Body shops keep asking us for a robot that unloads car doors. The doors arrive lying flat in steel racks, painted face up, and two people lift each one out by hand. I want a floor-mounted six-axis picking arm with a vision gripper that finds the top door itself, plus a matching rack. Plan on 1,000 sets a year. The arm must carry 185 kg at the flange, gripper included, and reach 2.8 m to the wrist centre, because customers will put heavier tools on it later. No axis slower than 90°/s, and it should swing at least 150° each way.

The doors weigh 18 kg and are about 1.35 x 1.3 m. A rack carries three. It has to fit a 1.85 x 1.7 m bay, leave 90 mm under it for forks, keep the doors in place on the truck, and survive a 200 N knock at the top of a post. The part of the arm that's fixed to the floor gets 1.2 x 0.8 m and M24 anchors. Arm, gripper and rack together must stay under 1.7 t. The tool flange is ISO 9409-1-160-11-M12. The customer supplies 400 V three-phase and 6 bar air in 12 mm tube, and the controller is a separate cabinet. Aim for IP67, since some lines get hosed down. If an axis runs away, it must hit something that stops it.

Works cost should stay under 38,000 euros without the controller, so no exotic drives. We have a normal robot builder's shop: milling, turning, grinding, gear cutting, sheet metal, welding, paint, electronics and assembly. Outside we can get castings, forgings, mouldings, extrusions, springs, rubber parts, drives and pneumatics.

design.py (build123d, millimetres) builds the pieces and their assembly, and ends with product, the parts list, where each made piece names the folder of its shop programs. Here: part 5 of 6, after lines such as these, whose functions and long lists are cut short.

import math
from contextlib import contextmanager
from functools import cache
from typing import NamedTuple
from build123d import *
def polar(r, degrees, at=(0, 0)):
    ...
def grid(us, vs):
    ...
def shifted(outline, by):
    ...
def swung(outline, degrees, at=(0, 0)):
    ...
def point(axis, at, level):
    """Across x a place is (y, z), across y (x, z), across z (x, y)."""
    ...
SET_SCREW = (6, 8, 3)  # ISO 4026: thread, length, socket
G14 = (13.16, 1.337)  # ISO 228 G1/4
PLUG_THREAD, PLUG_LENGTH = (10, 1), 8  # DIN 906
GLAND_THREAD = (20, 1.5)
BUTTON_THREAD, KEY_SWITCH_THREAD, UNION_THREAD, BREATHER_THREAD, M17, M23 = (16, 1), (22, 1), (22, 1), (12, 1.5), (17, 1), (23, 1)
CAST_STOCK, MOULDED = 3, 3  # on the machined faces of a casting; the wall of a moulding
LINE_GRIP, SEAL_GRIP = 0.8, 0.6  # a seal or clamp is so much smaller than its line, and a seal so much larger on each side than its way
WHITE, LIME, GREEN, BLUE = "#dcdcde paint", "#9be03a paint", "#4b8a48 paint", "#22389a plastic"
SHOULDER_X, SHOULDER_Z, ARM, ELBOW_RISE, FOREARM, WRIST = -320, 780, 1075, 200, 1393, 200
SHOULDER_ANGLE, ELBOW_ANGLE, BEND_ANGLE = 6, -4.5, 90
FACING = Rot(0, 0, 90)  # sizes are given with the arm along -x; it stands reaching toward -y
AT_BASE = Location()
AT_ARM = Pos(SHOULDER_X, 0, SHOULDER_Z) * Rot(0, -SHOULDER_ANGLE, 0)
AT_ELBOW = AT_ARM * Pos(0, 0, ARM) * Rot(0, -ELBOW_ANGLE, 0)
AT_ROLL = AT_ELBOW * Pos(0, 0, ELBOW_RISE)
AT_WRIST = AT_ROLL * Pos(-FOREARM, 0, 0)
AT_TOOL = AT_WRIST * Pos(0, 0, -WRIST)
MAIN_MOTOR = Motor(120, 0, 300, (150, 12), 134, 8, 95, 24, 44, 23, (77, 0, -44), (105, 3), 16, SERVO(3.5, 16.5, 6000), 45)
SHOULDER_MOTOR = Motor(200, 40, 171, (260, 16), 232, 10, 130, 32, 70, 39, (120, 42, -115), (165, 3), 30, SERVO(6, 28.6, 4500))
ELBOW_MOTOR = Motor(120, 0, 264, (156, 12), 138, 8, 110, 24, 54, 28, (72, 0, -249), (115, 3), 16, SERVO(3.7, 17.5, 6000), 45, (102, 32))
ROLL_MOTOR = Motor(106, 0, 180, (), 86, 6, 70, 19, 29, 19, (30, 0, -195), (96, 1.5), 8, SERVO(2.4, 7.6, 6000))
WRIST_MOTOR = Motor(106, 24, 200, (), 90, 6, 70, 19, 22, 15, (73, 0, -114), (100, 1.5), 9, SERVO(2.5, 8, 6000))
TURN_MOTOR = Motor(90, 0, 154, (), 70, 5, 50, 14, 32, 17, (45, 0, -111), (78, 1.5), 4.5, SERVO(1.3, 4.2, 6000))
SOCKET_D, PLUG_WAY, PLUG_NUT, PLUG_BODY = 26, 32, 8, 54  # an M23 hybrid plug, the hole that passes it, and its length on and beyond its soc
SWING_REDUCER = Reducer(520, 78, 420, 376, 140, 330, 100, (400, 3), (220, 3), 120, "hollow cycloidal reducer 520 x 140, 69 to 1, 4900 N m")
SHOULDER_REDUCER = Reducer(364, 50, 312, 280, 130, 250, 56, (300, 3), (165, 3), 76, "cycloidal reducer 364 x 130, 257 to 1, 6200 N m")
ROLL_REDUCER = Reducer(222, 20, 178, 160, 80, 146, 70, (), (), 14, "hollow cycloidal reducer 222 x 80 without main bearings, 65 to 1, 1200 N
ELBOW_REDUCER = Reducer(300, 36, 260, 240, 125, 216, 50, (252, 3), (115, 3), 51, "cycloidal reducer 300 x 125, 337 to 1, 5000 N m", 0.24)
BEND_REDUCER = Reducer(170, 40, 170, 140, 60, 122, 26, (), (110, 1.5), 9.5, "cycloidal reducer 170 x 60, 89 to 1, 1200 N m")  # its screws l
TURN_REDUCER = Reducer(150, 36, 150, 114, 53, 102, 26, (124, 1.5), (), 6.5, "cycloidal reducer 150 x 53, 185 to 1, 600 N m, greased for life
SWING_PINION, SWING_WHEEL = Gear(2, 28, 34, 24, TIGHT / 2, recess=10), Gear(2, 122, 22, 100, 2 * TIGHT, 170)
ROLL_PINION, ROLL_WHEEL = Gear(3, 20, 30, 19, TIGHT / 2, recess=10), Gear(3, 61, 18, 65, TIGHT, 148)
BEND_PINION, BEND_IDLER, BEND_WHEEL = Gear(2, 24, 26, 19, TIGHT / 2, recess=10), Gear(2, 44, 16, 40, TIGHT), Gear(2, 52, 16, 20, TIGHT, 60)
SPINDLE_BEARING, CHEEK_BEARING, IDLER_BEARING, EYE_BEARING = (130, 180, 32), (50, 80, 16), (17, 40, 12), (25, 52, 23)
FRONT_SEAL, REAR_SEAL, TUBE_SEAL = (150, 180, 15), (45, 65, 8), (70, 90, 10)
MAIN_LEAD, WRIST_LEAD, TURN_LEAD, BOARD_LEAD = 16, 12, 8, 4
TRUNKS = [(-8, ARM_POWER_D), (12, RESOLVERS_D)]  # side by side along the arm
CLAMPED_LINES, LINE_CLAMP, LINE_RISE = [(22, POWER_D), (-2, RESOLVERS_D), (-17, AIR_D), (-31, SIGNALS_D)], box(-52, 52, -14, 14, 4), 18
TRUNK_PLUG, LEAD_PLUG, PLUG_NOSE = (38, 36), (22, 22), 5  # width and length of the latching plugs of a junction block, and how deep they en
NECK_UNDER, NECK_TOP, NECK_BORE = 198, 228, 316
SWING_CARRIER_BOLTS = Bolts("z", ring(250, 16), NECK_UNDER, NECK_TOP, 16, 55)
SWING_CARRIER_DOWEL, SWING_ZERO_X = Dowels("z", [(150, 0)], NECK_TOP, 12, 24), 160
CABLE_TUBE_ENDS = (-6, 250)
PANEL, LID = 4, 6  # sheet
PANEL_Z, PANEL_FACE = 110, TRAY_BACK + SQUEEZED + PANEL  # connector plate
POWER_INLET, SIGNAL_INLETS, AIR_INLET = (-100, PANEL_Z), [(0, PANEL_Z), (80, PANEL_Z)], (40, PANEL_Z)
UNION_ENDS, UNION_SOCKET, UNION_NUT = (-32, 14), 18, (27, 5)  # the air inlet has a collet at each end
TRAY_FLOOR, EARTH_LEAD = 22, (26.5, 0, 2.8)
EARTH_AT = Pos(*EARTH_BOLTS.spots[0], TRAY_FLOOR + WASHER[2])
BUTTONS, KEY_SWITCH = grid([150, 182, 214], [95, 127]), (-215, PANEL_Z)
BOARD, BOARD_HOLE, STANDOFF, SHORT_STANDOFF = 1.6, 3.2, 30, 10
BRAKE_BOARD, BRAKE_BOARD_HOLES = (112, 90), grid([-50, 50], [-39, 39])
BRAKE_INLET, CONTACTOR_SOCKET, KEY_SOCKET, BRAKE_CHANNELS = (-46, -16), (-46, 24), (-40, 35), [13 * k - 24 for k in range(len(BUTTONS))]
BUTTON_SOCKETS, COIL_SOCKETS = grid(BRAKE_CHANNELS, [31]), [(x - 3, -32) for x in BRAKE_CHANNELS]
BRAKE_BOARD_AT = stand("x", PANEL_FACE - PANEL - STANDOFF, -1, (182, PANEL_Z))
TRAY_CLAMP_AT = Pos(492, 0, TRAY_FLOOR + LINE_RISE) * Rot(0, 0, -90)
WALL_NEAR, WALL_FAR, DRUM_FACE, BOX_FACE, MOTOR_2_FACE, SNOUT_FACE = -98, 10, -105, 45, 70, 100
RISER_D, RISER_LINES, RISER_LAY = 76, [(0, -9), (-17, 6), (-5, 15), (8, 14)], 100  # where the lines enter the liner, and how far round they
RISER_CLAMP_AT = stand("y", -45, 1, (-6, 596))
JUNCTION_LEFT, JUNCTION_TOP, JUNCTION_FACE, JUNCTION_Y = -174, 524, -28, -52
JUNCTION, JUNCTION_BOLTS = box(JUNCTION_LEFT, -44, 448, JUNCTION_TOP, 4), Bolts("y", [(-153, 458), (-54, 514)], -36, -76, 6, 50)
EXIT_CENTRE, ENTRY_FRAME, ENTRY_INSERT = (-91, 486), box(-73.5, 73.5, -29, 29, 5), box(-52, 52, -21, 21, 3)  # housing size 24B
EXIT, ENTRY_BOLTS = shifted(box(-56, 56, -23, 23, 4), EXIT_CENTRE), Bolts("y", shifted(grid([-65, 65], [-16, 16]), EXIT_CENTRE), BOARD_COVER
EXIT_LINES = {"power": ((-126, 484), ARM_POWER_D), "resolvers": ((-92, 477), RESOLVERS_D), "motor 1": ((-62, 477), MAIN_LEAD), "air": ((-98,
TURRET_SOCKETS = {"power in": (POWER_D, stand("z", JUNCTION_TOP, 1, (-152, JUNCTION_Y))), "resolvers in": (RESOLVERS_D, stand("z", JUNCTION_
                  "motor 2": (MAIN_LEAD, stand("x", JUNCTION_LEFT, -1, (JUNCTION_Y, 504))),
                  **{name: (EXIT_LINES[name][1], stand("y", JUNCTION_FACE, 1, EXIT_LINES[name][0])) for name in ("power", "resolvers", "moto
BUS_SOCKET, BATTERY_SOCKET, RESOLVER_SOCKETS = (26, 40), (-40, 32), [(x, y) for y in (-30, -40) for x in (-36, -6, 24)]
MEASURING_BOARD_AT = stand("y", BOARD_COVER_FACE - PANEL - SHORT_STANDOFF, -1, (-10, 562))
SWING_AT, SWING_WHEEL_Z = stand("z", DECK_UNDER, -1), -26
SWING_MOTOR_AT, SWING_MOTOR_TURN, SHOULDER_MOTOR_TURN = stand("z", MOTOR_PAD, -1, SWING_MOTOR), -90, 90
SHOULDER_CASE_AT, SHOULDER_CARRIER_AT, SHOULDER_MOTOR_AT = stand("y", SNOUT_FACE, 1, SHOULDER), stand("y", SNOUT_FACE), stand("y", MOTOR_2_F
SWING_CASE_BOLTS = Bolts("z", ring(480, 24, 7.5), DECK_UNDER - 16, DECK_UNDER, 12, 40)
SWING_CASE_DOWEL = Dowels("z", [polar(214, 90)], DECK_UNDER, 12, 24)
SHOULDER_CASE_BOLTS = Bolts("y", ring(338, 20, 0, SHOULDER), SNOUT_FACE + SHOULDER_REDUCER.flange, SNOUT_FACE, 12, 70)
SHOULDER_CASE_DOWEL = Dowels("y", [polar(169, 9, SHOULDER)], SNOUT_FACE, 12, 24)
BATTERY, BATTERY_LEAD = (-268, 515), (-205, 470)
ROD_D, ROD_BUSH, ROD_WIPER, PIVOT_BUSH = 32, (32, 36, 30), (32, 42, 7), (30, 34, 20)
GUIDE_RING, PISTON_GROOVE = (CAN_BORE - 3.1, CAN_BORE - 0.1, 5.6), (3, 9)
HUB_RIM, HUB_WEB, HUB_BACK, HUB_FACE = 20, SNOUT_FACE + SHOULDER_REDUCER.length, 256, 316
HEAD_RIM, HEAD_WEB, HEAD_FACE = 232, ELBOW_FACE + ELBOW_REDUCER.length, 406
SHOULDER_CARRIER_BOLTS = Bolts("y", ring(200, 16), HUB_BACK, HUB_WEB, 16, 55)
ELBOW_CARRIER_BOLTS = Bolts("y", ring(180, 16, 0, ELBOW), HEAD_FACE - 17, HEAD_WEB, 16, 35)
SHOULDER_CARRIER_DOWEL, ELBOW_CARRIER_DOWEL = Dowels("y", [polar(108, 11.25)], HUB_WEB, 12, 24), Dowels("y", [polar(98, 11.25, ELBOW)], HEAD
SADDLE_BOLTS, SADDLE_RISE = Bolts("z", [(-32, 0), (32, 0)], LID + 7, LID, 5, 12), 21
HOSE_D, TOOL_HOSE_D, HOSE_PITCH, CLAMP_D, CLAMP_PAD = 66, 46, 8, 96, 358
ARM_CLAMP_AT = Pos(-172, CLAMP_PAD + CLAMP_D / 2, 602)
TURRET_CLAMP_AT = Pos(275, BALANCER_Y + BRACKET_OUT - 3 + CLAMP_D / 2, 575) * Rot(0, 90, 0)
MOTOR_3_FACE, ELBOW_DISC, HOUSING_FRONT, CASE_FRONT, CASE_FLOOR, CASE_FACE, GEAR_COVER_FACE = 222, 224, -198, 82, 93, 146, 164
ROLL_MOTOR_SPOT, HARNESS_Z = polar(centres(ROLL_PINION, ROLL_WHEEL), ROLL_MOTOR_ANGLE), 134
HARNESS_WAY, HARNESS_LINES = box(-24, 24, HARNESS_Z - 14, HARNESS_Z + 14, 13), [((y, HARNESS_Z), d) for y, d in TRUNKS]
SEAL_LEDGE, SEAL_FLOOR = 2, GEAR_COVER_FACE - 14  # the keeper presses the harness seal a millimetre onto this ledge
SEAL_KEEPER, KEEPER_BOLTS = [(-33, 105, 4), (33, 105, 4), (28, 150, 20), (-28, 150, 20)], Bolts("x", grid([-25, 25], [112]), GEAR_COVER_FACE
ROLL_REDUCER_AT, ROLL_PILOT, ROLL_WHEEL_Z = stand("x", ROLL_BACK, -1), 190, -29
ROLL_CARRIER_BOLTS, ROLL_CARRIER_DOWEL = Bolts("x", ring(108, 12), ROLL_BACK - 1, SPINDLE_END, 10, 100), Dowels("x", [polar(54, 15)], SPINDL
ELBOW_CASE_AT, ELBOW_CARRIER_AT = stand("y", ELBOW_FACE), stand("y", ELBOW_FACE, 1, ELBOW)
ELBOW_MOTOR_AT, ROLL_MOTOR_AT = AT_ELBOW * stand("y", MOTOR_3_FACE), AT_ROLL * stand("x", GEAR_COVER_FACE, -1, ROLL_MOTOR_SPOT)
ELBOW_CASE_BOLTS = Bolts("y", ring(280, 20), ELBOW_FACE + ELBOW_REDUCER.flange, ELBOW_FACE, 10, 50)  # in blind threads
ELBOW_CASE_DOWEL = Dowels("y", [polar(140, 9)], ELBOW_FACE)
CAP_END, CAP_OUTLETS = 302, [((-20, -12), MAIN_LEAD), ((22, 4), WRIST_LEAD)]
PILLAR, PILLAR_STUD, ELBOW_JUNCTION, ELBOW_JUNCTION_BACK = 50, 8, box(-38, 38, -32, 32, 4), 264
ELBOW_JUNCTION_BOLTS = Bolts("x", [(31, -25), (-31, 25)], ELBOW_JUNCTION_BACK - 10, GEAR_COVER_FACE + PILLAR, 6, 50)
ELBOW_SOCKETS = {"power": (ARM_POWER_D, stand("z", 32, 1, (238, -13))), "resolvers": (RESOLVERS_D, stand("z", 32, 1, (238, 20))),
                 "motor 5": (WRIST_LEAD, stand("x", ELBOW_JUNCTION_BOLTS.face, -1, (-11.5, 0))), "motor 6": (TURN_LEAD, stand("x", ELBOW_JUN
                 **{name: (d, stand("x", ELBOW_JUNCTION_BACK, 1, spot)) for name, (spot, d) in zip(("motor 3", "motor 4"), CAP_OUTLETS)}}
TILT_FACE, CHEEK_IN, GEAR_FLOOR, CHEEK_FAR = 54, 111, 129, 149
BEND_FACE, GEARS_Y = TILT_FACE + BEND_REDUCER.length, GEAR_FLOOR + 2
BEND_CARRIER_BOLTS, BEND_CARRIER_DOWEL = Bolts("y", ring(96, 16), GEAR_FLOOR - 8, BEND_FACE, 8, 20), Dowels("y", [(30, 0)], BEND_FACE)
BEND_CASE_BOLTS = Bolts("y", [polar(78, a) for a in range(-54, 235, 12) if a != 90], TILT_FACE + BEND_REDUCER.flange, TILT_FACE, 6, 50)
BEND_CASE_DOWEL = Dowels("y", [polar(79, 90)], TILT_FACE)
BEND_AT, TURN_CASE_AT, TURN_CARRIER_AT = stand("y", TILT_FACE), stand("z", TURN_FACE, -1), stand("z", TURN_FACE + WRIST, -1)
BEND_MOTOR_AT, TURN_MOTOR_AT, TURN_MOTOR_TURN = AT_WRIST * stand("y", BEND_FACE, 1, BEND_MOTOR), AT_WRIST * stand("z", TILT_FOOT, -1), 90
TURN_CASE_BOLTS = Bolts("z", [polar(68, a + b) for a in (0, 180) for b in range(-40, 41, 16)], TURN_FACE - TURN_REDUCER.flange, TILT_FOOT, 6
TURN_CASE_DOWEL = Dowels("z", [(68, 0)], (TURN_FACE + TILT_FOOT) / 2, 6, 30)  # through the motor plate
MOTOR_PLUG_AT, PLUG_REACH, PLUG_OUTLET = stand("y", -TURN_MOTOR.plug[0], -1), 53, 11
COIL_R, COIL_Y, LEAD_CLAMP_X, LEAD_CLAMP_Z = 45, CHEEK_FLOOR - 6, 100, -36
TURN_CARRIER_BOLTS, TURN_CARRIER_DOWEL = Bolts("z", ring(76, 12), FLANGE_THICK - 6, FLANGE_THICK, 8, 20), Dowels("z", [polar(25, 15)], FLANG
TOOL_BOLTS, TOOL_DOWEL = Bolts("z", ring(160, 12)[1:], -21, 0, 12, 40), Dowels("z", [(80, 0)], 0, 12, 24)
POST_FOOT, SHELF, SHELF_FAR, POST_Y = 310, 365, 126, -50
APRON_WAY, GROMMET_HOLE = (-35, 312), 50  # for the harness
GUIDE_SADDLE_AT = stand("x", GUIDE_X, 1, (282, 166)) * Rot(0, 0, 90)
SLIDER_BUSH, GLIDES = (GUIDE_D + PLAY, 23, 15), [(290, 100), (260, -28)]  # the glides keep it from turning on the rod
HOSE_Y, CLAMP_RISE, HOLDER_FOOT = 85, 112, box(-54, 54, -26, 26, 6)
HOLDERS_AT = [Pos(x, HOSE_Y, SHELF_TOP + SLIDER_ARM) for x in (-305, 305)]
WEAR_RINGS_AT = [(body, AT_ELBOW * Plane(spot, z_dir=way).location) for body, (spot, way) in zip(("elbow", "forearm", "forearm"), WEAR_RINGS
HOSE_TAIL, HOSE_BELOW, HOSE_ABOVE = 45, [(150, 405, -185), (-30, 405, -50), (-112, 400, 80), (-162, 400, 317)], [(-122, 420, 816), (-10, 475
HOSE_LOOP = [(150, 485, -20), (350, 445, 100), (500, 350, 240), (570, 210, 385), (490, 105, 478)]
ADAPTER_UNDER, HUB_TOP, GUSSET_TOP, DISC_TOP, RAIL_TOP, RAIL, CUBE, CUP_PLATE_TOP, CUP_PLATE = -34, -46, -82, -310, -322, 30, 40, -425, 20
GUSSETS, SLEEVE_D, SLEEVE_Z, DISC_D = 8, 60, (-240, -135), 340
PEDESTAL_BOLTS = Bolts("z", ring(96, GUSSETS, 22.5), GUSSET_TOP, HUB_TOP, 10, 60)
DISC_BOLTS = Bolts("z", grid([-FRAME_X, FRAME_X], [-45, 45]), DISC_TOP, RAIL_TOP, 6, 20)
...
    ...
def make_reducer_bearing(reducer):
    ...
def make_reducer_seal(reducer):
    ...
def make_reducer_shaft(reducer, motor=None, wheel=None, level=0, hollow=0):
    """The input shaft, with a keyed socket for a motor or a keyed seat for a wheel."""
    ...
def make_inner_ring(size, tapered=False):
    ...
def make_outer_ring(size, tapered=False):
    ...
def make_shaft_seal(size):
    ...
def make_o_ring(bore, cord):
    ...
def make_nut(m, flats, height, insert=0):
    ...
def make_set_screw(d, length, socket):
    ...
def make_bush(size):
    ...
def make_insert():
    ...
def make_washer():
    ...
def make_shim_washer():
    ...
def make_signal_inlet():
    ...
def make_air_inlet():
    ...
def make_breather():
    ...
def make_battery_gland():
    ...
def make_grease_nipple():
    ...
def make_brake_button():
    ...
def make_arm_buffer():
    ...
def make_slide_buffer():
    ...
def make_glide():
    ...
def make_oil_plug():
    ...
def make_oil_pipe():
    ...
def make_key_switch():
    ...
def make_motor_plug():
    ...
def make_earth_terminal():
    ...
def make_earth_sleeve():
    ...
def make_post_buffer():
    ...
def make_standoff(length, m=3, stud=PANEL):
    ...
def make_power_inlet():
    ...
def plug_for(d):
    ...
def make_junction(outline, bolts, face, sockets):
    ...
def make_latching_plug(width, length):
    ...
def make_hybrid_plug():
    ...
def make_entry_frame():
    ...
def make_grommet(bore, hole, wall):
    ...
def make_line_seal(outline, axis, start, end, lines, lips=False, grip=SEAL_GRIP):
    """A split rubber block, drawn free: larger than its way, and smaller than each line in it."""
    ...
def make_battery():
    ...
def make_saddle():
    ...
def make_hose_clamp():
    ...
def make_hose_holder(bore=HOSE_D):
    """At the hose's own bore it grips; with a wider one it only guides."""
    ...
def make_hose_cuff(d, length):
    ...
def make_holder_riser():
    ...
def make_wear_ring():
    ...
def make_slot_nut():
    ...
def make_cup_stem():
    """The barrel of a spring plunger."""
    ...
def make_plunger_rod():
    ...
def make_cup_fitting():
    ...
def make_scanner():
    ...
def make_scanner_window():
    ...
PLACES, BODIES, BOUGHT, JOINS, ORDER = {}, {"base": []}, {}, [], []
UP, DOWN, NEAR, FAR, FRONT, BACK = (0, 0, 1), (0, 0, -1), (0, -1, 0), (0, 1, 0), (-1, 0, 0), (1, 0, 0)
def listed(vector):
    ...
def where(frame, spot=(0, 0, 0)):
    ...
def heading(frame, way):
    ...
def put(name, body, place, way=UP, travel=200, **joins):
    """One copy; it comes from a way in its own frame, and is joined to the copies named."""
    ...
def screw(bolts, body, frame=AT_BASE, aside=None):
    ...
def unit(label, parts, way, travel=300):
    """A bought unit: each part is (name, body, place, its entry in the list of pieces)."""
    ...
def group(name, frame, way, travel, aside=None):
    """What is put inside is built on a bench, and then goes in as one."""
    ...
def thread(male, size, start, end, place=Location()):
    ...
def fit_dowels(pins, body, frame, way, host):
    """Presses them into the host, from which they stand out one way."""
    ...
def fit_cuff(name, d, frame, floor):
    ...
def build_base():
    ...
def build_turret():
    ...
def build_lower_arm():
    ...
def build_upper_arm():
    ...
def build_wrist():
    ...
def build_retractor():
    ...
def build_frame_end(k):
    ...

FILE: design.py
def build_gripper():
    with group("adapter", AT_TOOL, DOWN, 100):
        put("Tool adapter", "tool", AT_TOOL)
        fit_dowels(TOOL_DOWEL, "tool", AT_TOOL, 1, "Tool adapter-1")
    screw(TOOL_BOLTS, "tool", AT_TOOL)
    with group("hose arm", AT_TOOL, DOWN, 150):
        put("Hose arm", "tool", AT_TOOL)
        put("Hose sleeve", "tool", AT_TOOL * Pos(*HOSE_END, ADAPTER_UNDER))
        screw(SLEEVE_BOLTS, "tool", AT_TOOL)
        fit_cuff("Hose cuff", HOSE_D, AT_TOOL * Pos(*HOSE_END, ADAPTER_UNDER), SLEEVE_FLOOR)
    screw(HOSE_ARM_BOLTS, "tool", AT_TOOL)
    with group("pedestal", AT_TOOL, DOWN, 100):
        put("Pedestal disc", "tool", AT_TOOL)
        gussets = [put("Gusset", "tool", AT_TOOL * Rot(0, 0, 360 * k / GUSSETS), weld="Pedestal disc-1") for k in range(GUSSETS)]
        put("Pedestal sleeve", "tool", AT_TOOL * Pos(0, 0, SLEEVE_Z[0]), weld=gussets)
        put("Pedestal hub", "tool", AT_TOOL, weld=gussets)
        put("Box post", "tool", AT_TOOL * Pos(*BOX_POST, DISC_TOP))
        screw(BOX_POST_BOLTS[1], "tool", AT_TOOL)
    screw(PEDESTAL_BOLTS, "tool", AT_TOOL)
    with group("frame", AT_TOOL, DOWN, 100):
        for k in (0, 1):
            build_frame_end(k)
        for spot, corner in zip(CORNERS, CUBES_AT):
            put("Corner post", "tool", AT_TOOL * Pos(*spot, CUP_PLATE_TOP), DOWN)
            screw(CUBE_BOLTS[2], "tool", AT_TOOL * corner)
        with group("cup plate", AT_TOOL, DOWN, 200):
            put("Cup plate", "tool", AT_TOOL)
            for body, spot in PLUNGERS.items():
                place = AT_TOOL * Pos(*spot, CUP_PLATE_TOP - CUP_PLATE) * Rot(0, 0, 180 * (spot in CUP_ROW))
                unit("vacuum spring plunger M20x1.5, 20 stroke, inner spring 5 to 12 N, G1/4 port", [
                    ("Cup stem", "tool", place, {"material": "aluminium", "finish": "black paint", "grams": 85,
                                                 "threads": [thread(True, GLAND_THREAD, CUP_PLATE, 0), thread(False, G14, STEM[-3][1], STEM[-2][1])]}),
                    ("Plunger rod", body, place, {"grams": 50, "threads": [thread(True, PLUG_THREAD, FITTING_TOP, FITTING_TOP - PLUNGER_STUD)]})], heading(place, UP))
                # Every thread of the vacuum line has sealant
                put("Push-in elbow" if spot in (CUP_LINES[0][-1], CUP_LINES[1][-1]) else "Push-in tee", "tool", place * Pos(0, 0, CUP_PLATE + STEM_HEIGHT))
                unit("vacuum bell cup 48 mm, nitrile, 60 N, on a ball swivel M10x1 with a self-closing flow check", [
                    ("Cup fitting", body, place, {"material": "aluminium", "finish": "aluminium", "threads": [thread(False, PLUG_THREAD, FITTING_TOP, FITTING_TOP - PLUNGER_STUD - 1)]}),
                    ("Suction cup", body, place, {"material": "rubber NBR", "finish": "black rubber", "flexible": True})], heading(place, DOWN))
        screw(CUP_PLATE_BOLTS, "tool", AT_TOOL)
    screw(DISC_BOLTS, "tool", AT_TOOL)
    for spot in BOX_BOLTS.spots:
        put("Box spacer", "tool", AT_TOOL * Pos(*spot, RAIL_TOP))
    with group("valve box", AT_TOOL, UP, 10, (0, 300, 0)):
        put("Box floor", "tool", AT_TOOL)
        put("Box grommet", "tool", AT_TOOL, DOWN)
        for name, spot in zip(("Ejector", "Ejector", "IO module"), EJECTORS + [IO_MODULE]):
            put(name, "tool", AT_TOOL * Pos(*spot, EJECTOR_BOLTS.face))
        screw(EJECTOR_BOLTS, "tool", AT_TOOL)
        put("Valve box", "tool", AT_TOOL)
        screw(BOX_FLOOR_BOLTS, "tool", AT_TOOL)
        with group("box lid", AT_TOOL, UP, 100):
            put("Box lid", "tool", AT_TOOL)
            put("Lid grommet", "tool", AT_TOOL * Pos(*HOSE_END, BOX_TOP))
            put("Box gland", "tool", AT_TOOL * Pos(*HOSE_END, GLAND_BOLTS.face))
            screw(GLAND_BOLTS, "tool", AT_TOOL)
            fit_cuff("Gland cuff", TOOL_HOSE_D, AT_TOOL * Pos(*HOSE_END, GLAND_BOLTS.face), GLAND_FLOOR)
        screw(BOX_LID_BOLTS, "tool", AT_TOOL)
    for bolts in (BOX_BOLTS, BOX_POST_BOLTS[0]):
        screw(bolts, "tool", AT_TOOL)

def build_rack():
    rim_z, bar_z, rims = RACK_FOOT + RIM[1] / 2, RACK_FOOT + BAR[1] / 2, []
    with group("rack", AT_RACK, FRONT, 2000):
        for k, (name, across_rack) in enumerate([("Rack side", RACK_Y), ("Rack end", RACK_X)] * 2):
            rims.append(put(name, "rack", AT_RACK * Rot(0, 0, 90 * k) * Pos(0, (RIM[0] - across_rack) / 2, rim_z), weld=rims[-1:] + rims[:k // 3]))
        for k, (x, y) in enumerate([(RACK_X, RACK_Y), (RACK_Y, RACK_X)] * 2):
            put("Rack foot", "rack", AT_RACK * Rot(0, 0, 90 * k) * Pos(FOOT_INSET - x / 2, FOOT_INSET - y / 2), DOWN, weld=[rims[k - 1], rims[k]])
        lines = [rims[0]] + [put("Long bar", "rack", AT_RACK * Pos(0, y, bar_z), weld=rims[1::2]) for y in RACK_LINES] + [rims[2]]
        edges, bars = [RIM[0] - (RACK_Y + BAR[0]) / 2, *RACK_LINES, (RACK_Y + BAR[0]) / 2 - RIM[0]], {}
        for x, k in grid(RACK_LINES, range(len(edges) - 1)):
            name = "Cross bar" if 0 < k < len(RACK_LINES) else "Short bar"
            bars[x, k] = put(name, "rack", AT_RACK * Pos(x, (edges[k] + edges[k + 1]) / 2, bar_z) * Rot(0, 0, 90), weld=lines[k:k + 2])
        for name, spots, top in (("Sill post", [SILL_POST], POST_TOP), ("Side post", SIDE_POSTS, POST_TOP), ("Door rest", DOOR_RESTS, REST_TOP)):
            for x, y in spots:
                foot = lines[edges.index(y)] if y in edges else bars[x, sum(y > line for line in RACK_LINES)]
                post = put(name, "rack", AT_RACK * Pos(x, y), weld=foot)
                put("Post plug", "rack", AT_RACK * Pos(x, y, top), press=post)
        for body, place in KEEPERS.items():
            put("Keeper pin", body, place, travel=60)
        for k in reversed(range(DOORS)):
            put("Door", door_body(k), AT_RACK * Pos(0, 0, -k * DOOR_PITCH), travel=600)


def door_body(k):
    return f"door {k + 1}" if k else "door"


def cleared(k):
    """The doors over this one have gone."""
    gone = [{"door.slide": DOOR_LIFT, "door.turn": CARRY}] + [{door_body(above): RACK_CLEAR} for above in range(1, DOORS)]
    return {joint: value for above in range(k) for joint, value in gone[above].items()}


def copies(name, piece):
    return [FACING * place * piece for place in PLACES[name]]


# ======== cables and hoses


def run(body, frame, *spots):
    """Points of a cable on one body; a point may be paired with its direction."""
    return [[body, where(frame, spot[0]), heading(frame, spot[1])] if len(spot) == 2 else [body, where(frame, spot)] for spot in spots]


def cable(d, finish, *runs):
    points = [p for part in runs for p in part]
    for k, p in enumerate(points):
        if len(p) == 2:
            here, before, after = (Vector(*points[n][1]) for n in (k, k - 1, k + 1))
            p.append(listed(((here - before).normalized() + (after - here).normalized()).normalized()))
    return {"d": d, "finish": finish, "through": points}


def plugged(body, motor, place, turn=0):
    return run(body, place * motor_socket(motor, turn), ((0, 0, PLUG_BODY), DOWN))


def at_junction(body, name, way):
    """The end of a line, going UP out of its plug or DOWN into it."""
    frame, (d, place) = (AT_BASE, TURRET_SOCKETS[name]) if body == "turret" else (AT_ROLL, ELBOW_SOCKETS[name])
    return run(body, frame * place, ((0, 0, plug_for(d)[1]), way))


def through_frame(name):
    (x, z), _ = EXIT_LINES[name]
    return run("turret", AT_BASE, *[((x, y, z), FAR) for y in (BOX_FACE, ENTRY_BOLTS.head)])


def risers():
    """Torsion cables for 360 degrees a metre. They have 980 mm between their clamps, so that the swing asks 175."""
    inlets = [(POWER_INLET, -18), (SIGNAL_INLETS[0], -12), (AIR_INLET, UNION_ENDS[0] + UNION_SOCKET), (SIGNAL_INLETS[1], -12)]
    lines = []
    for (inlet, back), (x, _), low, middle, high in zip(inlets, CLAMPED_LINES, *[swung(RISER_LINES, k * RISER_LAY / 2) for k in range(3)]):
        ends = [back] + [UNION_ENDS[0]] * (inlet == AIR_INLET)
        lines.append(run("base", AT_BASE, *[((PANEL_FACE + end, *inlet), FRONT) for end in ends]) + run("base", TRAY_CLAMP_AT, ((x, 10, 0), NEAR), ((x, -60, 0), NEAR))
                     + run("base", AT_BASE, ((low[0] + 130, -x, TRAY_FLOOR + LINE_RISE + low[0] / 2), FRONT), ((*low, 170), UP), (*middle, 310))
                     + run("turret", AT_BASE, ((*high, NECK_UNDER + CABLE_TUBE_ENDS[1]), UP)) + run("turret", RISER_CLAMP_AT, ((x, 10, 0), NEAR), ((x, -10, 0), NEAR)))
    return lines


def arch(start, end, level):
    """A half circle in the turret, from one upright line over to another."""
    a, b = Vector(*start, level), Vector(*end, level)
    bow = Edge.make_three_point_arc(a, (a + b) / 2 + (0, 0, (b - a).length / 2), b)
    return run("turret", AT_BASE, *[(tuple(bow @ (k / 6)), tuple(bow % (k / 6))) for k in range(1, 7)])


def harness():
    black, (power, resolvers, air, signals) = "black rubber", risers()
    tops, level = [tuple((RISER_CLAMP_AT * Pos(x, 0)).position)[:2] for x, _ in CLAMPED_LINES], RISER_CLAMP_AT.position.Z + 12
    lines = [cable(TURRET_SOCKETS[name][0], black, riser, arch(top, tuple(TURRET_SOCKETS[name][1].position)[:2], level), at_junction("turret", name, DOWN))
             for name, riser, top in zip(("power in", "resolvers in"), (power, resolvers), tops)]
    lines.append(cable(5, "#9ab52a plastic", run("base", AT_BASE, ((PANEL_FACE - 18, EARTH_AT.position.Y, PANEL_Z), FRONT)), run("base", EARTH_AT, (EARTH_LEAD, FRONT))))  # earth
    for (x, d), name in zip(TRUNKS, ("power", "resolvers")):  # from the turret through the lower arm, in a free loop over the elbow to the guide, and on to the cable cap
        lines.append(cable(d, black, at_junction("turret", name, UP), through_frame(name),
                           run("turret", AT_BASE, ((1.5 * x - 150, 235 + x / 2, 462), (-0.5, 1, 0)), ((x - 255, 335 + x, 535), (-0.7, 0.25, 1))),
                           run("arm", AT_ARM, ((x, HUB_FACE + SADDLE_RISE, -15), UP), ((x, HUB_FACE + SADDLE_RISE, 15), UP), (x - 35, 345, 235), (x - 40, 285, 410),
                               (x - 30, 300, 690), ((x - 22, 412, 880), (0.1, 0.45, 1)), ((x, HEAD_FACE + SADDLE_RISE, ARM - 15), UP), ((x, HEAD_FACE + SADDLE_RISE, ARM + 15), UP),
                               ((-117, HEAD_FACE + 124 + x, ARM + 180 + x / 2), (-1, -0.2, 0.5))),
                           run("elbow", AT_ELBOW * GUIDE_SADDLE_AT, ((x + 29, -140, SADDLE_RISE), (-0.25, 1, 0)), ((x, -10, SADDLE_RISE), FAR), ((x, 10, SADDLE_RISE), FAR)),
                           run("elbow", AT_ELBOW, ((-118, 197 + x, 238 + x / 2), (1, -0.07, 0.9)), ((APRON_WAY[0] + x, SHELF_FAR + LID / 2, APRON_WAY[1]), (0.25, -1, 0.25))),
                           run("elbow", AT_ROLL, ((CASE_FRONT - 10, x, HARNESS_Z), BACK), ((KEEPER_BOLTS.head, x, HARNESS_Z), BACK)), at_junction("elbow", name, DOWN)))
    for x, name, finish, riser, top in ((-9, "air", "blue plastic", air, tops[2]), (7, "signals", black, signals, tops[3])):  # unbroken from the base to the hose
        (down, z), d = EXIT_LINES[name]
        lines.append(cable(d, finish, riser, arch(top, (down, -20), level), run("turret", AT_BASE, ((down, -20, z + 50), DOWN)), through_frame(name),
                           run("turret", AT_BASE, ((x - 50, 225 - x / 2, 452), (0.6, 1, -0.25)), ((130, 280 - x, 435), BACK), ((320, 280 - x, 445), BACK), (400 + x, 345, 510)),
                           run("turret", TURRET_CLAMP_AT, ((0, x, HOSE_TAIL), DOWN))))
    (elbow_outlet, _), (roll_outlet, _) = CAP_OUTLETS
    coil = [(tuple(point("y", polar(COIL_R, 270 - a), COIL_Y - a / 40)), tuple(point("y", polar(1, 180 - a), 0))) for a in range(0, 541, 90)]
    return lines + [
        cable(MAIN_LEAD, black, at_junction("turret", "motor 1", UP), through_frame("motor 1"), run("turret", AT_BASE, ((45, 215, 440), BACK)),
              plugged("turret", MAIN_MOTOR, SWING_MOTOR_AT, SWING_MOTOR_TURN)),
        cable(MAIN_LEAD, black, at_junction("turret", "motor 2", UP), plugged("turret", SHOULDER_MOTOR, SHOULDER_MOTOR_AT, SHOULDER_MOTOR_TURN)),
        cable(MAIN_LEAD, black, at_junction("elbow", "motor 3", UP), run("elbow", AT_ROLL, ((CAP_END + 2, *elbow_outlet), BACK), ((CAP_END + 80, 0, -100), DOWN)),
              run("elbow", AT_ELBOW, ((280, -16, 0), (-1, -0.2, 0))), plugged("elbow", ELBOW_MOTOR, ELBOW_MOTOR_AT)),
        cable(WRIST_LEAD, black, at_junction("elbow", "motor 4", UP), run("elbow", AT_ROLL, ((CAP_END + 4, *roll_outlet), BACK), ((CAP_END + 52, 10, 25), (0.8, -0.7, 0.6))), plugged("elbow", ROLL_MOTOR, ROLL_MOTOR_AT)),
        cable(WRIST_LEAD, black, at_junction("elbow", "motor 5", UP), run("elbow", AT_ROLL, ((160, -7, 0), FRONT)), run("forearm", AT_ROLL, ((-700, -7, 0), FRONT)),
              plugged("forearm", WRIST_MOTOR, BEND_MOTOR_AT)),
        cable(TURN_LEAD, black, at_junction("elbow", "motor 6", UP), run("elbow", AT_ROLL, ((160, 7, 0), FRONT)), run("forearm", AT_ROLL, ((-700, 7, 0), FRONT)),
              run("forearm", AT_WRIST, ((385, -8, -24), FRONT), ((338, -55, -26), NEAR), ((300, -97, -28), FRONT), ((180, -95, -22), FRONT),
                  *[((LEAD_CLAMP_X + s, COIL_Y, LEAD_CLAMP_Z), FRONT) for s in (9, -9)], *coil),
              run("tilt", AT_WRIST * MOTOR_PLUG_AT, *[((*polar(22, a, (PLUG_OUTLET, 22)), PLUG_REACH), (*polar(1, a - 90), 0)) for a in range(30, -91, -30)]))]


def board_leads():
    black = "black rubber"
    into = lambda body, place, socket, rise: run(body, place, *[((*socket, BOARD + z), DOWN) for z in (rise, 0)])
    lines = []
    for k, socket in enumerate([CONTACTOR_SOCKET, BRAKE_INLET] + COIL_SOCKETS):  # from the power inlet, and back into the trunk there
        y, z = POWER_INLET[0] + 36 - 6 * (k // 2), PANEL_Z + 8 * (k % 2)
        lines.append(cable(5 if k < 2 else 3.5, black, run("base", AT_BASE, ((PANEL_FACE - 18, y, z), FRONT), ((620 - 5 * k, 20, z + 35), FAR)), into("base", BRAKE_BOARD_AT, socket, 14)))
    for ((y, z), (u, v)), side in grid(zip(BUTTONS, BUTTON_SOCKETS), (-1, 1)):  # two wires from each button, round the board's edge
        lines.append(cable(1.8, black, run("base", AT_BASE, ((PANEL_FACE - 20, y + 4 * side, z), FRONT), ((PANEL_FACE - 27, y + side, z - 14), DOWN)),
                           run("base", BRAKE_BOARD_AT, ((u + side, BRAKE_BOARD[1] / 2 + 8, BOARD), UP)), into("base", BRAKE_BOARD_AT, (u, v - 2.5 * (side > 0)), 10)))
    for side in (-1, 1):
        y, z = KEY_SWITCH[0] + 5 * side, KEY_SWITCH[1]
        lines.append(cable(2, black, run("base", AT_BASE, ((PANEL_FACE - 40, y, z), FRONT), ((560 + 2 * side, -20, z - 20), FAR)), into("base", BRAKE_BOARD_AT, (KEY_SOCKET[0] + 5 * (side > 0), KEY_SOCKET[1]), 28)))
    for k, socket in enumerate(sorted(RESOLVER_SOCKETS) + [BUS_SOCKET]):  # each in a loop, so that the cover comes 100 mm away before they are unplugged
        x = 4.5 * k - 75
        lines.append(cable(BOARD_LEAD, black, run("turret", AT_BASE, ((x, JUNCTION_FACE - 4, JUNCTION_TOP), UP), ((x, -20, 575), UP), ((x, -3 - k / 2, 594), FAR), ((x + 2, 15 - k, 575), (0.2, 0, -1))),
                           into("turret", MEASURING_BOARD_AT, socket, 12)))
    x, z = BATTERY_LEAD
    return lines + [cable(BOARD_LEAD, black, run("turret", AT_BASE, ((BATTERY[0] + 40, WALL_NEAR - 30, BATTERY[1]), BACK), ((x, WALL_NEAR - 38, z + 20), DOWN), ((x, WALL_NEAR - 18, z), FAR), ((x, WALL_NEAR + 20, z), FAR),
                                                ((JUNCTION_LEFT, -20, z + 20), (1, 0.1, 1)), (-140, 5, 530), (-95, 20, 585)),
                          into("turret", MEASURING_BOARD_AT, BATTERY_SOCKET, 14))]


def dress_pack():
    rings = [run(body, place, *[((0, 0, z), UP) for z in (-23, 0, 23)]) for body, place in WEAR_RINGS_AT]
    holders = [run(body, AT_ELBOW * place, *[((x, 0, CLAMP_RISE), FRONT) for x in (36, -36)]) for body, place in zip(("slider", "elbow"), HOLDERS_AT[::-1])]
    port, outlet, module = CUP_PLATE_TOP + STEM_HEIGHT + TEE_RISE, (OUTLET_Y, BOX_FLOOR + 3), IO_MODULE[1] - 28
    lines = [
        cable(HOSE_D, BLUE, run("turret", TURRET_CLAMP_AT, ((0, 0, HOSE_TAIL), DOWN), ((0, 0, -25), DOWN)), run("arm", AT_ARM, *HOSE_BELOW),
              run("arm", AT_ARM * ARM_CLAMP_AT, ((0, 0, -20), UP), ((0, 0, 20), UP)), run("arm", AT_ARM, *HOSE_ABOVE), run("elbow", AT_ELBOW, *HOSE_LOOP), *holders, *rings,
              run("tilt", AT_WRIST, ((HOSE_END[0], CHEEK_FAR + 52, -40), (0, -0.2, -1))),
              run("tool", AT_TOOL, ((*HOSE_END, ADAPTER_UNDER + 90), DOWN), ((*HOSE_END, ADAPTER_UNDER + SLEEVE_FLOOR), DOWN))),
        cable(TOOL_HOSE_D, "black rubber", run("tool", AT_TOOL, ((*HOSE_END, ADAPTER_UNDER + 20), DOWN), ((*HOSE_END, GLAND_BOLTS.face + GLAND_FLOOR), DOWN)))]
    for d, finish, offset, end in ((8, "blue plastic", -8.5, (EJECTORS[0][0], EJECTORS[0][1] - 28, -238)), (8, "blue plastic", 8.5, (EJECTORS[1][0], EJECTORS[1][1] - 28, -238)),
                                   (8, "black rubber", 0, (IO_MODULE[0], module, -232))):
        lines.append(cable(d, finish, run("tool", AT_TOOL, ((HOSE_END[0] + offset, HOSE_END[1], GLAND_BOLTS.face + GLAND_FLOOR), DOWN), ((HOSE_END[0] + offset, HOSE_END[1], BOX_TOP), DOWN), (end, FAR))))
    for side, (x, y) in zip((-1, 1), EJECTORS):  # valve and vacuum switch
        lines.append(cable(4, "black rubber", run("tool", AT_TOOL, ((BOX_X + 3 * side, y + 20, BOX_FOOT + 76), UP), ((BOX_X + 10 * side, y, BOX_FOOT + 96), (0.3 * side, -1, 0)),
                                                  ((x, y - 20, BOX_FOOT + 70), DOWN))))
    for (x, y), cups, bends, way in zip(EJECTORS, CUP_LINES, ([(8, 258, -336), (-52, 270, -346)], [(62, 205, -340), (26, 168, -348)]), (-1, 1)):
        lines.append(cable(8, "black plastic", run("tool", AT_TOOL, ((x, y - 28, -260), NEAR), ((x, *outlet), DOWN), *bends, ((cups[0][0], cups[0][1] - 18 * way, port), (0, way, 0)))))
        for (x0, y0), (x1, y1) in zip(cups, cups[1:]):
            out = -1 if x0 == x1 else math.copysign(1, y0)
            back, bow = (-1, []) if x0 == x1 else (-out, [((x0 + x1) / 2, y0 + 60 * out, port)])
            lines.append(cable(8, "black plastic", run("tool", AT_TOOL, ((x0, y0 + 18 * out, port), (0, out, 0)), *bow, ((x1, y1 - 18 * back, port), (0, back, 0)))))
    scanner_ways = [[(26, 222, -326), (-30, 236, -311), (-58, 275, -300), (-69, 322, -298), ((*SCANNER_PLUG, -338), DOWN)],
                    [(88, 246, -327), (132, 218, -314), (165, 165, -314), ((180, 0, -316), NEAR), (160, -190, -316), (135, -280, -303), (95, -330, -298), ((-SCANNER_PLUG[0], -SCANNER_PLUG[1], -338), DOWN)]]
    return lines + [cable(d, "black rubber", run("tool", AT_TOOL, ((x, module, -256), NEAR), ((x, *outlet), DOWN), *way)) for (x, d), way in zip(OUTLET_LINES, scanner_ways)]




def made(material, finish, *names, **more):
    return {name: {"folder": name.lower().replace(" ", "_"), "material": material, "finish": finish, **more} for name in names}


def bought(label, material, finish, grams=None, *threads):
    return {"bought": label, "material": material, "finish": finish, **({"grams": grams} if grams else {}), **({"threads": list(threads)} if threads else {})}


def clocked(face, register, pins, way, frame=Location()):
    """A dowel's hole is held closely to the register in the same face."""
    hole = spots_at(pins.axis, pins.face + way * pins.length / 4, way, pins.spots, frame)[0]
    return {"general": "ISO 2768-mK", "datums": [face, register], "features": [{"at": listed(hole.position), "d": pins.d, "size": "H7", "position": 0.04}]}


def hinge(name, on, moves, place, way=UP, **more):
    return {"name": name, "type": "hinge", "on": on, "moves": moves, "at": where(place), "axis": heading(place, way), **more}


def slide(body, on, place, stroke, **more):
    return {"name": body, "type": "slide", "on": on, "moves": body, "at": where(place), "axis": heading(place, UP), "range": [0, stroke], **more}


def geared(follows, drive, gear, driver, *between):
    return {"follows": follows, "drive": drive, "ratio": -driver.teeth / gear.teeth, "between": list(between)}


def reduced(follows, drive, ratio, name, output="carrier"):
    return {"follows": follows, "drive": drive, "ratio": ratio, "between": [f"{name} shaft-1", f"{name} {output}-1"], "unit": True}


def over_door(lift):
    """The joint angles that hold the cups, run out, so far over the top door."""
    wrist = Pos(0, 0, PICK_LEVEL + lift) * DOOR_CENTRE * Rot(0, -PICK_TILT, 0) * Pos(0, 0, WRIST - CUP_PLATE_TOP + CUP_PLATE - CUP_LIP)
    x, y, z = wrist.position
    out, up, upper = math.hypot(x, y) + SHOULDER_X, z - SHOULDER_Z, math.hypot(FOREARM, ELBOW_RISE)
    span, swing = math.hypot(out, up), math.degrees(math.atan(y / x))
    shoulder = math.degrees(math.atan2(out, up) - math.acos((ARM ** 2 + span ** 2 - upper ** 2) / (2 * ARM * span)))
    elbow = 90 + math.degrees(math.atan2(ELBOW_RISE, FOREARM) - math.acos((ARM ** 2 + upper ** 2 - span ** 2) / (2 * ARM * upper)))
    roll, bend, turn = -(Rot(0, shoulder + elbow, 0) * Rot(0, 0, -swing) * wrist).orientation
    angles = {"swing": swing, "shoulder": shoulder - SHOULDER_ANGLE, "elbow": elbow - ELBOW_ANGLE, "roll": roll, "bend": bend, "turn": turn}
    return {joint: round(angle, 3) for joint, angle in angles.items()}


def pressed(stroke):
    """The plungers on the door."""
    return {body: stroke + CROWN * (x == 0) for body, (x, _) in PLUNGERS.items()}


if __name__ == "__main__":
    for build in (build_base, build_turret, build_lower_arm, build_upper_arm, build_wrist, build_retractor, build_gripper, build_rack):
        build()

    assembly = Compound(children=[
        *copies("Base", make_base()),  # Base
        *copies("Cable tube", make_cable_tube()),  # Cable tube
        *copies("Stop pin", make_stop_pin()),  # Stop pin
        *copies("Tube liner", make_tube_liner()),  # Tube liner
        *copies("Line clamp", make_line_clamp()),  # Line clamp
        *copies("Clamp plate", make_clamp_plate()),  # Clamp plate
        *copies("Breather", make_breather()),  # Breather
        *copies("Panel gasket", make_panel_gasket()),  # Panel gasket
        *copies("Connector plate", make_connector_plate()),  # Connector plate
        *copies("Power inlet", make_power_inlet()),  # Power inlet
        *copies("Signal inlet", make_signal_inlet()),  # Signal inlet
        *copies("Air inlet", make_air_inlet()),  # Air inlet
        *copies("Air inlet nut", make_nut(UNION_THREAD[0], *UNION_NUT)),  # Air inlet nut
        *copies("Brake button", make_brake_button()),  # Brake button
        *copies("Key switch", make_key_switch()),  # Key switch
        *copies("Standoff", make_standoff(STANDOFF)),  # Standoff
        *copies("Brake board", make_brake_board()),  # Brake board
        *copies("Washer", make_washer()),  # Washer
        *copies("Earth terminal", make_earth_terminal()),  # Earth terminal
        *copies("Earth sleeve", make_earth_sleeve()),  # Earth sleeve
        *copies("Tray gasket", make_tray_gasket()),  # Tray gasket
        *copies("Tray cover", make_tray_cover()),  # Tray cover
        *copies("Turret", make_turret()),  # Turret
        *copies("Battery gland", make_battery_gland()),  # Battery gland
        *copies("Tube seal", make_shaft_seal(TUBE_SEAL)),  # Tube seal
        *copies("Swing reducer shaft", make_reducer_shaft(SWING_REDUCER, wheel=SWING_WHEEL, level=SWING_WHEEL_Z, hollow=TUBE_SEAL[0] + 6)),  # Swing reducer shaft
        *copies("Swing reducer case", make_reducer_case(SWING_REDUCER, SWING_CASE_BOLTS, SWING_CASE_DOWEL, SWING_AT)),  # Swing reducer case
        *copies("Swing reducer carrier", make_reducer_carrier(SWING_REDUCER, SWING_CARRIER_BOLTS, SWING_CARRIER_DOWEL, SWING_AT)),  # Swing reducer carrier
        *copies("Swing reducer disc", make_reducer_disc(SWING_REDUCER)),  # Swing reducer disc
        *copies("Swing reducer bearing", make_reducer_bearing(SWING_REDUCER)),  # Swing reducer bearing
        *copies("Swing reducer seal", make_reducer_seal(SWING_REDUCER)),  # Swing reducer seal
        *copies("O-ring 400x3", make_o_ring(400, 3)),  # O-ring 400x3
        *copies("O-ring 220x3", make_o_ring(220, 3)),  # O-ring 220x3
        *copies("Swing wheel", make_swing_wheel()),  # Swing wheel
        *copies("Stop dog", make_stop_dog()),  # Stop dog
        *copies("Floor gasket", make_floor_gasket()),  # Floor gasket
        *copies("Floor plate", make_floor_plate()),  # Floor plate
        *copies("Main motor rotor", make_motor_rotor(MAIN_MOTOR)),  # Main motor rotor
        *copies("Main motor case", make_motor_case(MAIN_MOTOR)),  # Main motor case
        *copies("Main motor stator", make_motor_stator(MAIN_MOTOR)),  # Main motor stator
        *copies("Main motor bearing", make_motor_bearing(MAIN_MOTOR)),  # Main motor bearing
        *copies("Main motor brake", make_motor_brake(MAIN_MOTOR)),  # Main motor brake
        *copies("Main motor resolver", make_motor_resolver(MAIN_MOTOR)),  # Main motor resolver
        *copies("O-ring 105x3", make_o_ring(105, 3)),  # O-ring 105x3
        *copies("Swing pinion", make_swing_pinion()),  # Swing pinion
        *copies("End washer", make_end_washer()),  # End washer
        *copies("Hybrid plug", make_hybrid_plug()),  # Hybrid plug
        *copies("Oil plug", make_oil_plug()),  # Oil plug
        *copies("Shoulder reducer shaft", make_reducer_shaft(SHOULDER_REDUCER, SHOULDER_MOTOR)),  # Shoulder reducer shaft
        *copies("Shoulder reducer case", make_reducer_case(SHOULDER_REDUCER, SHOULDER_CASE_BOLTS, SHOULDER_CASE_DOWEL, SHOULDER_CASE_AT)),  # Shoulder reducer case
        *copies("Shoulder reducer carrier", make_reducer_carrier(SHOULDER_REDUCER, SHOULDER_CARRIER_BOLTS, SHOULDER_CARRIER_DOWEL, SHOULDER_CARRIER_AT)),  # Shoulder reducer carrier
        *copies("Shoulder reducer disc", make_reducer_disc(SHOULDER_REDUCER)),  # Shoulder reducer disc
        *copies("Shoulder reducer bearing", make_reducer_bearing(SHOULDER_REDUCER)),  # Shoulder reducer bearing
        *copies("Shoulder reducer seal", make_reducer_seal(SHOULDER_REDUCER)),  # Shoulder reducer seal
        *copies("O-ring 300x3", make_o_ring(300, 3)),  # O-ring 300x3
        *copies("O-ring 165x3", make_o_ring(165, 3)),  # O-ring 165x3
        *copies("Shoulder motor rotor", make_motor_rotor(SHOULDER_MOTOR)),  # Shoulder motor rotor
        *copies("Shoulder motor case", make_motor_case(SHOULDER_MOTOR)),  # Shoulder motor case
        *copies("Shoulder motor stator", make_motor_stator(SHOULDER_MOTOR)),  # Shoulder motor stator
        *copies("Shoulder motor bearing", make_motor_bearing(SHOULDER_MOTOR)),  # Shoulder motor bearing
        *copies("Shoulder motor brake", make_motor_brake(SHOULDER_MOTOR)),  # Shoulder motor brake
        *copies("Shoulder motor resolver", make_motor_resolver(SHOULDER_MOTOR)),  # Shoulder motor resolver
        *copies("Oil pipe", make_oil_pipe()),  # Oil pipe
        *copies("Shoulder cover", make_shoulder_cover()),  # Shoulder cover
        *copies("Board gasket", make_board_gasket()),  # Board gasket
        *copies("Board cover", make_board_cover()),  # Board cover
        *copies("Entry frame", make_entry_frame()),  # Entry frame
        *copies("Grommet", make_line_seal(shifted(ENTRY_INSERT, EXIT_CENTRE), "y", ENTRY_BOLTS.face, ENTRY_BOLTS.head, EXIT_LINES.values(), grip=3 * SEAL_GRIP)),  # Grommet
        *copies("Junction block", make_junction(JUNCTION, JUNCTION_BOLTS, JUNCTION_FACE, TURRET_SOCKETS)),  # Junction block
        *copies("Trunk plug", make_latching_plug(*TRUNK_PLUG)),  # Trunk plug
        *copies("Lead plug", make_latching_plug(*LEAD_PLUG)),  # Lead plug
        *copies("Short standoff", make_standoff(SHORT_STANDOFF)),  # Short standoff
        *copies("Measuring board", make_measuring_board()),  # Measuring board
        *copies("Battery", make_battery()),  # Battery
        *copies("Battery hood", make_battery_hood()),  # Battery hood
        *copies("Lower arm", make_lower_arm()),  # Lower arm
        *copies("Crush tube", make_crush_tube()),  # Crush tube
        *copies("Cable guard", make_cable_guard()),  # Cable guard
        *copies("Hub cover", make_hub_cover()),  # Hub cover
        *copies("Cable saddle", make_saddle()),  # Cable saddle
        *copies("Arm buffer", make_arm_buffer()),  # Arm buffer
        *copies("Balancer can", make_balancer_can()),  # Balancer can
        *copies("Rod bush", make_bush(ROD_BUSH)),  # Rod bush
        *copies("Rod wiper", make_bush(ROD_WIPER)),  # Rod wiper
        *copies("Pivot bush", make_bush(PIVOT_BUSH)),  # Pivot bush
        *copies("Outer spring", make_outer_spring()),  # Outer spring
        *copies("Inner spring", make_inner_spring()),  # Inner spring

        *copies("Innermost spring", make_innermost_spring()),  # Innermost spring
        *copies("Piston", make_piston()),  # Piston
        *copies("Stop sleeve", make_stop_sleeve()),  # Stop sleeve
        *copies("Guide ring", make_bush(GUIDE_RING)),  # Guide ring
        *copies("Balancer rod", make_balancer_rod()),  # Balancer rod
        *copies("Rod nut", make_nut(24, 36, 12)),  # Rod nut
        *copies("Rod eye", make_rod_eye()),  # Rod eye
        *copies("Eye bearing inner ring", make_inner_ring(EYE_BEARING)),  # Eye bearing inner ring
        *copies("Eye bearing outer ring", make_outer_ring(EYE_BEARING)),  # Eye bearing outer ring
        *copies("Set screw", make_set_screw(*SET_SCREW)),  # Set screw
        *copies("Eye spacer", make_eye_spacer()),  # Eye spacer
        *copies("Balancer cap", make_balancer_cap()),  # Balancer cap
        *copies("Trunnion pin", make_trunnion_pin()),  # Trunnion pin
        *copies("Grease nipple", make_grease_nipple()),  # Grease nipple
        *copies("Crank pin", make_crank_pin()),  # Crank pin
        *copies("Hose clamp", make_hose_clamp()),  # Hose clamp
        *copies("Elbow housing", make_elbow_housing()),  # Elbow housing
        *copies("Elbow reducer shaft", make_reducer_shaft(ELBOW_REDUCER, ELBOW_MOTOR)),  # Elbow reducer shaft
        *copies("Elbow reducer case", make_reducer_case(ELBOW_REDUCER, ELBOW_CASE_BOLTS, ELBOW_CASE_DOWEL, ELBOW_CASE_AT)),  # Elbow reducer case
        *copies("Elbow reducer carrier", make_reducer_carrier(ELBOW_REDUCER, ELBOW_CARRIER_BOLTS, ELBOW_CARRIER_DOWEL, ELBOW_CARRIER_AT)),  # Elbow reducer carrier
        *copies("Elbow reducer disc", make_reducer_disc(ELBOW_REDUCER)),  # Elbow reducer disc
        *copies("Elbow reducer bearing", make_reducer_bearing(ELBOW_REDUCER)),  # Elbow reducer bearing
        *copies("Elbow reducer seal", make_reducer_seal(ELBOW_REDUCER)),  # Elbow reducer seal
        *copies("O-ring 115x3", make_o_ring(115, 3)),  # O-ring 115x3
        *copies("O-ring 252x3", make_o_ring(252, 3)),  # O-ring 252x3
        *copies("Elbow motor rotor", make_motor_rotor(ELBOW_MOTOR)),  # Elbow motor rotor
        *copies("Elbow motor case", make_motor_case(ELBOW_MOTOR)),  # Elbow motor case
        *copies("Elbow motor stator", make_motor_stator(ELBOW_MOTOR)),  # Elbow motor stator
        *copies("Elbow motor bearing", make_motor_bearing(ELBOW_MOTOR)),  # Elbow motor bearing
        *copies("Elbow motor brake", make_motor_brake(ELBOW_MOTOR)),  # Elbow motor brake
        *copies("Elbow motor resolver", make_motor_resolver(ELBOW_MOTOR)),  # Elbow motor resolver
        *copies("Front bearing inner ring", make_inner_ring(SPINDLE_BEARING, True)),  # Front bearing inner ring
        *copies("Front bearing outer ring", make_outer_ring(SPINDLE_BEARING, True)),  # Front bearing outer ring
        *copies("Front seal", make_shaft_seal(FRONT_SEAL)),  # Front seal
        *copies("Forearm", make_forearm()),  # Forearm
        *copies("Spindle", make_spindle()),  # Spindle
        *copies("Roll tube", make_roll_tube()),  # Roll tube
        *copies("Rear bearing inner ring", make_inner_ring(SPINDLE_BEARING, True)),  # Rear bearing inner ring
        *copies("Rear bearing outer ring", make_outer_ring(SPINDLE_BEARING, True)),  # Rear bearing outer ring
        *copies("Preload ring", make_preload_ring()),  # Preload ring
        *copies("Roll reducer shaft", make_reducer_shaft(ROLL_REDUCER, wheel=ROLL_WHEEL, level=ROLL_WHEEL_Z, hollow=REAR_SEAL[0] + 3)),  # Roll reducer shaft
        *copies("Roll reducer case", make_roll_reducer_case()),  # Roll reducer case
        *copies("Roll reducer carrier", make_reducer_carrier(ROLL_REDUCER, ROLL_CARRIER_BOLTS, ROLL_CARRIER_DOWEL, ROLL_REDUCER_AT)),  # Roll reducer carrier
        *copies("Roll reducer disc", make_reducer_disc(ROLL_REDUCER)),  # Roll reducer disc
        *copies("Roll reducer bearing", make_reducer_bearing(ROLL_REDUCER)),  # Roll reducer bearing
        *copies("Roll wheel", make_roll_wheel()),  # Roll wheel
        *copies("Gear cover", make_gear_cover()),  # Gear cover
        *copies("Rear seal", make_shaft_seal(REAR_SEAL)),  # Rear seal
        *copies("Harness seal", make_line_seal(inset(HARNESS_WAY, -SEAL_LEDGE), "x", SEAL_FLOOR, GEAR_COVER_FACE + 1, HARNESS_LINES)),  # Harness seal
        *copies("Seal keeper", make_seal_keeper()),  # Seal keeper
        *copies("Roll motor rotor", make_motor_rotor(ROLL_MOTOR)),  # Roll motor rotor
        *copies("Roll motor case", make_motor_case(ROLL_MOTOR)),  # Roll motor case
        *copies("Roll motor stator", make_motor_stator(ROLL_MOTOR)),  # Roll motor stator
        *copies("Roll motor bearing", make_motor_bearing(ROLL_MOTOR)),  # Roll motor bearing
        *copies("Roll motor brake", make_motor_brake(ROLL_MOTOR)),  # Roll motor brake
        *copies("Roll motor resolver", make_motor_resolver(ROLL_MOTOR)),  # Roll motor resolver
        *copies("Wrist motor rotor", make_motor_rotor(WRIST_MOTOR)),  # Wrist motor rotor
        *copies("Wrist motor case", make_motor_case(WRIST_MOTOR)),  # Wrist motor case
        *copies("Wrist motor stator", make_motor_stator(WRIST_MOTOR)),  # Wrist motor stator
        *copies("Wrist motor bearing", make_motor_bearing(WRIST_MOTOR)),  # Wrist motor bearing
        *copies("Wrist motor brake", make_motor_brake(WRIST_MOTOR)),  # Wrist motor brake
        *copies("Wrist motor resolver", make_motor_resolver(WRIST_MOTOR)),  # Wrist motor resolver
        *copies("O-ring 100x1.5", make_o_ring(100, 1.5)),  # O-ring 100x1.5
        *copies("O-ring 96x1.5", make_o_ring(96, 1.5)),  # O-ring 96x1.5
        *copies("Roll pinion", make_roll_pinion()),  # Roll pinion
        *copies("Junction pillar", make_standoff(PILLAR, 6, PILLAR_STUD)),  # Junction pillar
        *copies("Elbow junction block", make_junction(ELBOW_JUNCTION, ELBOW_JUNCTION_BOLTS, ELBOW_JUNCTION_BACK, ELBOW_SOCKETS)),  # Elbow junction block
        *copies("Cap gasket", make_cap_gasket()),  # Cap gasket
        *copies("Cable cap", make_cable_cap()),  # Cable cap
        *copies("Cap grommet", make_grommet(WRIST_LEAD, PLUG_WAY, MOULDED)),  # Cap grommet
        *copies("Large cap grommet", make_grommet(MAIN_LEAD, PLUG_WAY, MOULDED)),  # Large cap grommet
        *copies("Cable duct", make_cable_duct()),  # Cable duct
        *copies("Head cover", make_head_cover()),  # Head cover
        *copies("Wrist housing", make_wrist_housing()),  # Wrist housing
        *copies("Tilt housing", make_tilt_housing()),  # Tilt housing
        *copies("Motor plate", make_motor_plate()),  # Motor plate
        *copies("Turn motor rotor", make_motor_rotor(TURN_MOTOR)),  # Turn motor rotor
        *copies("Turn motor case", make_motor_case(TURN_MOTOR)),  # Turn motor case
        *copies("Turn motor stator", make_motor_stator(TURN_MOTOR)),  # Turn motor stator
        *copies("Turn motor bearing", make_motor_bearing(TURN_MOTOR)),  # Turn motor bearing
        *copies("Turn motor brake", make_motor_brake(TURN_MOTOR)),  # Turn motor brake
        *copies("Turn motor resolver", make_motor_resolver(TURN_MOTOR)),  # Turn motor resolver
        *copies("O-ring 78x1.5", make_o_ring(78, 1.5)),  # O-ring 78x1.5
        *copies("Turn reducer shaft", make_reducer_shaft(TURN_REDUCER, TURN_MOTOR)),  # Turn reducer shaft
        *copies("Turn reducer case", make_reducer_case(TURN_REDUCER, TURN_CASE_BOLTS, TURN_CASE_DOWEL, TURN_CASE_AT)),  # Turn reducer case
        *copies("Turn reducer carrier", make_reducer_carrier(TURN_REDUCER, TURN_CARRIER_BOLTS, TURN_CARRIER_DOWEL, TURN_CARRIER_AT)),  # Turn reducer carrier
        *copies("Turn reducer disc", make_reducer_disc(TURN_REDUCER)),  # Turn reducer disc
        *copies("Turn reducer bearing", make_reducer_bearing(TURN_REDUCER)),  # Turn reducer bearing
        *copies("Turn reducer seal", make_reducer_seal(TURN_REDUCER)),  # Turn reducer seal
        *copies("O-ring 124x1.5", make_o_ring(124, 1.5)),  # O-ring 124x1.5
        *copies("Tool flange", make_tool_flange()),  # Tool flange
        *copies("Bend reducer shaft", make_reducer_shaft(BEND_REDUCER, wheel=BEND_WHEEL, level=GEARS_Y - TILT_FACE)),  # Bend reducer shaft
        *copies("Bend reducer case", make_reducer_case(BEND_REDUCER, BEND_CASE_BOLTS, BEND_CASE_DOWEL, BEND_AT)),  # Bend reducer case
        *copies("Bend reducer carrier", make_reducer_carrier(BEND_REDUCER, BEND_CARRIER_BOLTS, BEND_CARRIER_DOWEL, BEND_AT)),  # Bend reducer carrier
        *copies("Bend reducer disc", make_reducer_disc(BEND_REDUCER)),  # Bend reducer disc
        *copies("Bend reducer bearing", make_reducer_bearing(BEND_REDUCER)),  # Bend reducer bearing
        *copies("Bend reducer seal", make_reducer_seal(BEND_REDUCER)),  # Bend reducer seal
        *copies("O-ring 110x1.5", make_o_ring(110, 1.5)),  # O-ring 110x1.5
        *copies("Bend wheel", make_bend_wheel()),  # Bend wheel
        *copies("Bend pinion", make_bend_pinion()),  # Bend pinion
        *copies("Shim washer", make_shim_washer()),  # Shim washer
        *copies("Bend idler", make_bend_idler()),  # Bend idler
        *copies("Idler bearing inner ring", make_inner_ring(IDLER_BEARING)),  # Idler bearing inner ring
        *copies("Idler bearing outer ring", make_outer_ring(IDLER_BEARING)),  # Idler bearing outer ring
        *copies("Idler pin", make_idler_pin()),  # Idler pin
        *copies("Support cheek", make_support_cheek()),  # Support cheek
        *copies("Cheek bearing inner ring", make_inner_ring(CHEEK_BEARING)),  # Cheek bearing inner ring
        *copies("Cheek bearing outer ring", make_outer_ring(CHEEK_BEARING)),  # Cheek bearing outer ring
        *copies("Lead cassette", make_lead_cassette()),  # Lead cassette
        *copies("Lead clamp", make_lead_clamp()),  # Lead clamp
        *copies("Motor plug", make_motor_plug()),  # Motor plug
        *copies("Wrist lid", make_wrist_lid()),  # Wrist lid
        *copies("Retractor post", make_retractor_post()),  # Retractor post
        *copies("Retractor shelf", make_retractor_shelf()),  # Retractor shelf
        *copies("Apron grommet", make_grommet(40, GROMMET_HOLE, LID)),  # Apron grommet
        *copies("Trunk guide", make_trunk_guide()),  # Trunk guide
        *copies("Post buffer", make_post_buffer()),  # Post buffer
        *copies("Retractor nose", make_retractor_nose()),  # Retractor nose
        *copies("Insert", make_insert()),  # Insert
        *copies("Guide rod", make_guide_rod()),  # Guide rod
        *copies("Retractor spring", make_retractor_spring()),  # Retractor spring
        *copies("Slider", make_slider()),  # Slider
        *copies("Slider bush", make_bush(SLIDER_BUSH)),  # Slider bush
        *copies("Glide", make_glide()),  # Glide
        *copies("End block", make_end_block()),  # End block
        *copies("Slide buffer", make_slide_buffer()),  # Slide buffer
        *copies("Retractor cover", make_retractor_cover()),  # Retractor cover
        *copies("Cover strip", make_cover_strip()),  # Cover strip
        *copies("Holder riser", make_holder_riser()),  # Holder riser
        *copies("Hose holder", make_hose_holder()),  # Hose holder
        *copies("Hose guide", make_hose_holder(HOSE_D + 6)),  # Hose guide
        *copies("Holder nut", make_nut(8, 13, 6.8, 2.4)),  # Holder nut
        *copies("Wear ring", make_wear_ring()),  # Wear ring
        *copies("Tool adapter", make_tool_adapter()),  # Tool adapter
        *copies("Hose arm", make_hose_arm()),  # Hose arm
        *copies("Hose sleeve", make_hose_sleeve()),  # Hose sleeve
        *copies("Hose cuff", make_hose_cuff(HOSE_D, SLEEVE_TOP - SLEEVE_FLOOR)),  # Hose cuff
        *copies("Pedestal disc", make_pedestal_disc()),  # Pedestal disc
        *copies("Gusset", make_gusset()),  # Gusset
        *copies("Pedestal sleeve", make_pedestal_sleeve()),  # Pedestal sleeve
        *copies("Pedestal hub", make_pedestal_hub()),  # Pedestal hub
        *copies("Box post", make_box_post()),  # Box post
        *copies("Cross rail", make_cross_rail()),  # Cross rail
        *copies("Slot nut", make_slot_nut()),  # Slot nut
        *copies("Corner knuckle", make_corner_knuckle()),  # Corner knuckle
        *copies("Scanner bracket", make_scanner_bracket()),  # Scanner bracket
        *copies("Scanner", make_scanner()),  # Scanner
        *copies("Scanner window", make_scanner_window()),  # Scanner window
        *copies("Long rail", make_long_rail()),  # Long rail
        *copies("Corner post", make_corner_post()),  # Corner post
        *copies("Cup plate", make_cup_plate()),  # Cup plate
        *copies("Cup stem", make_cup_stem()),  # Cup stem
        *copies("Plunger rod", make_plunger_rod()),  # Plunger rod
        *copies("Cup fitting", make_cup_fitting()),  # Cup fitting
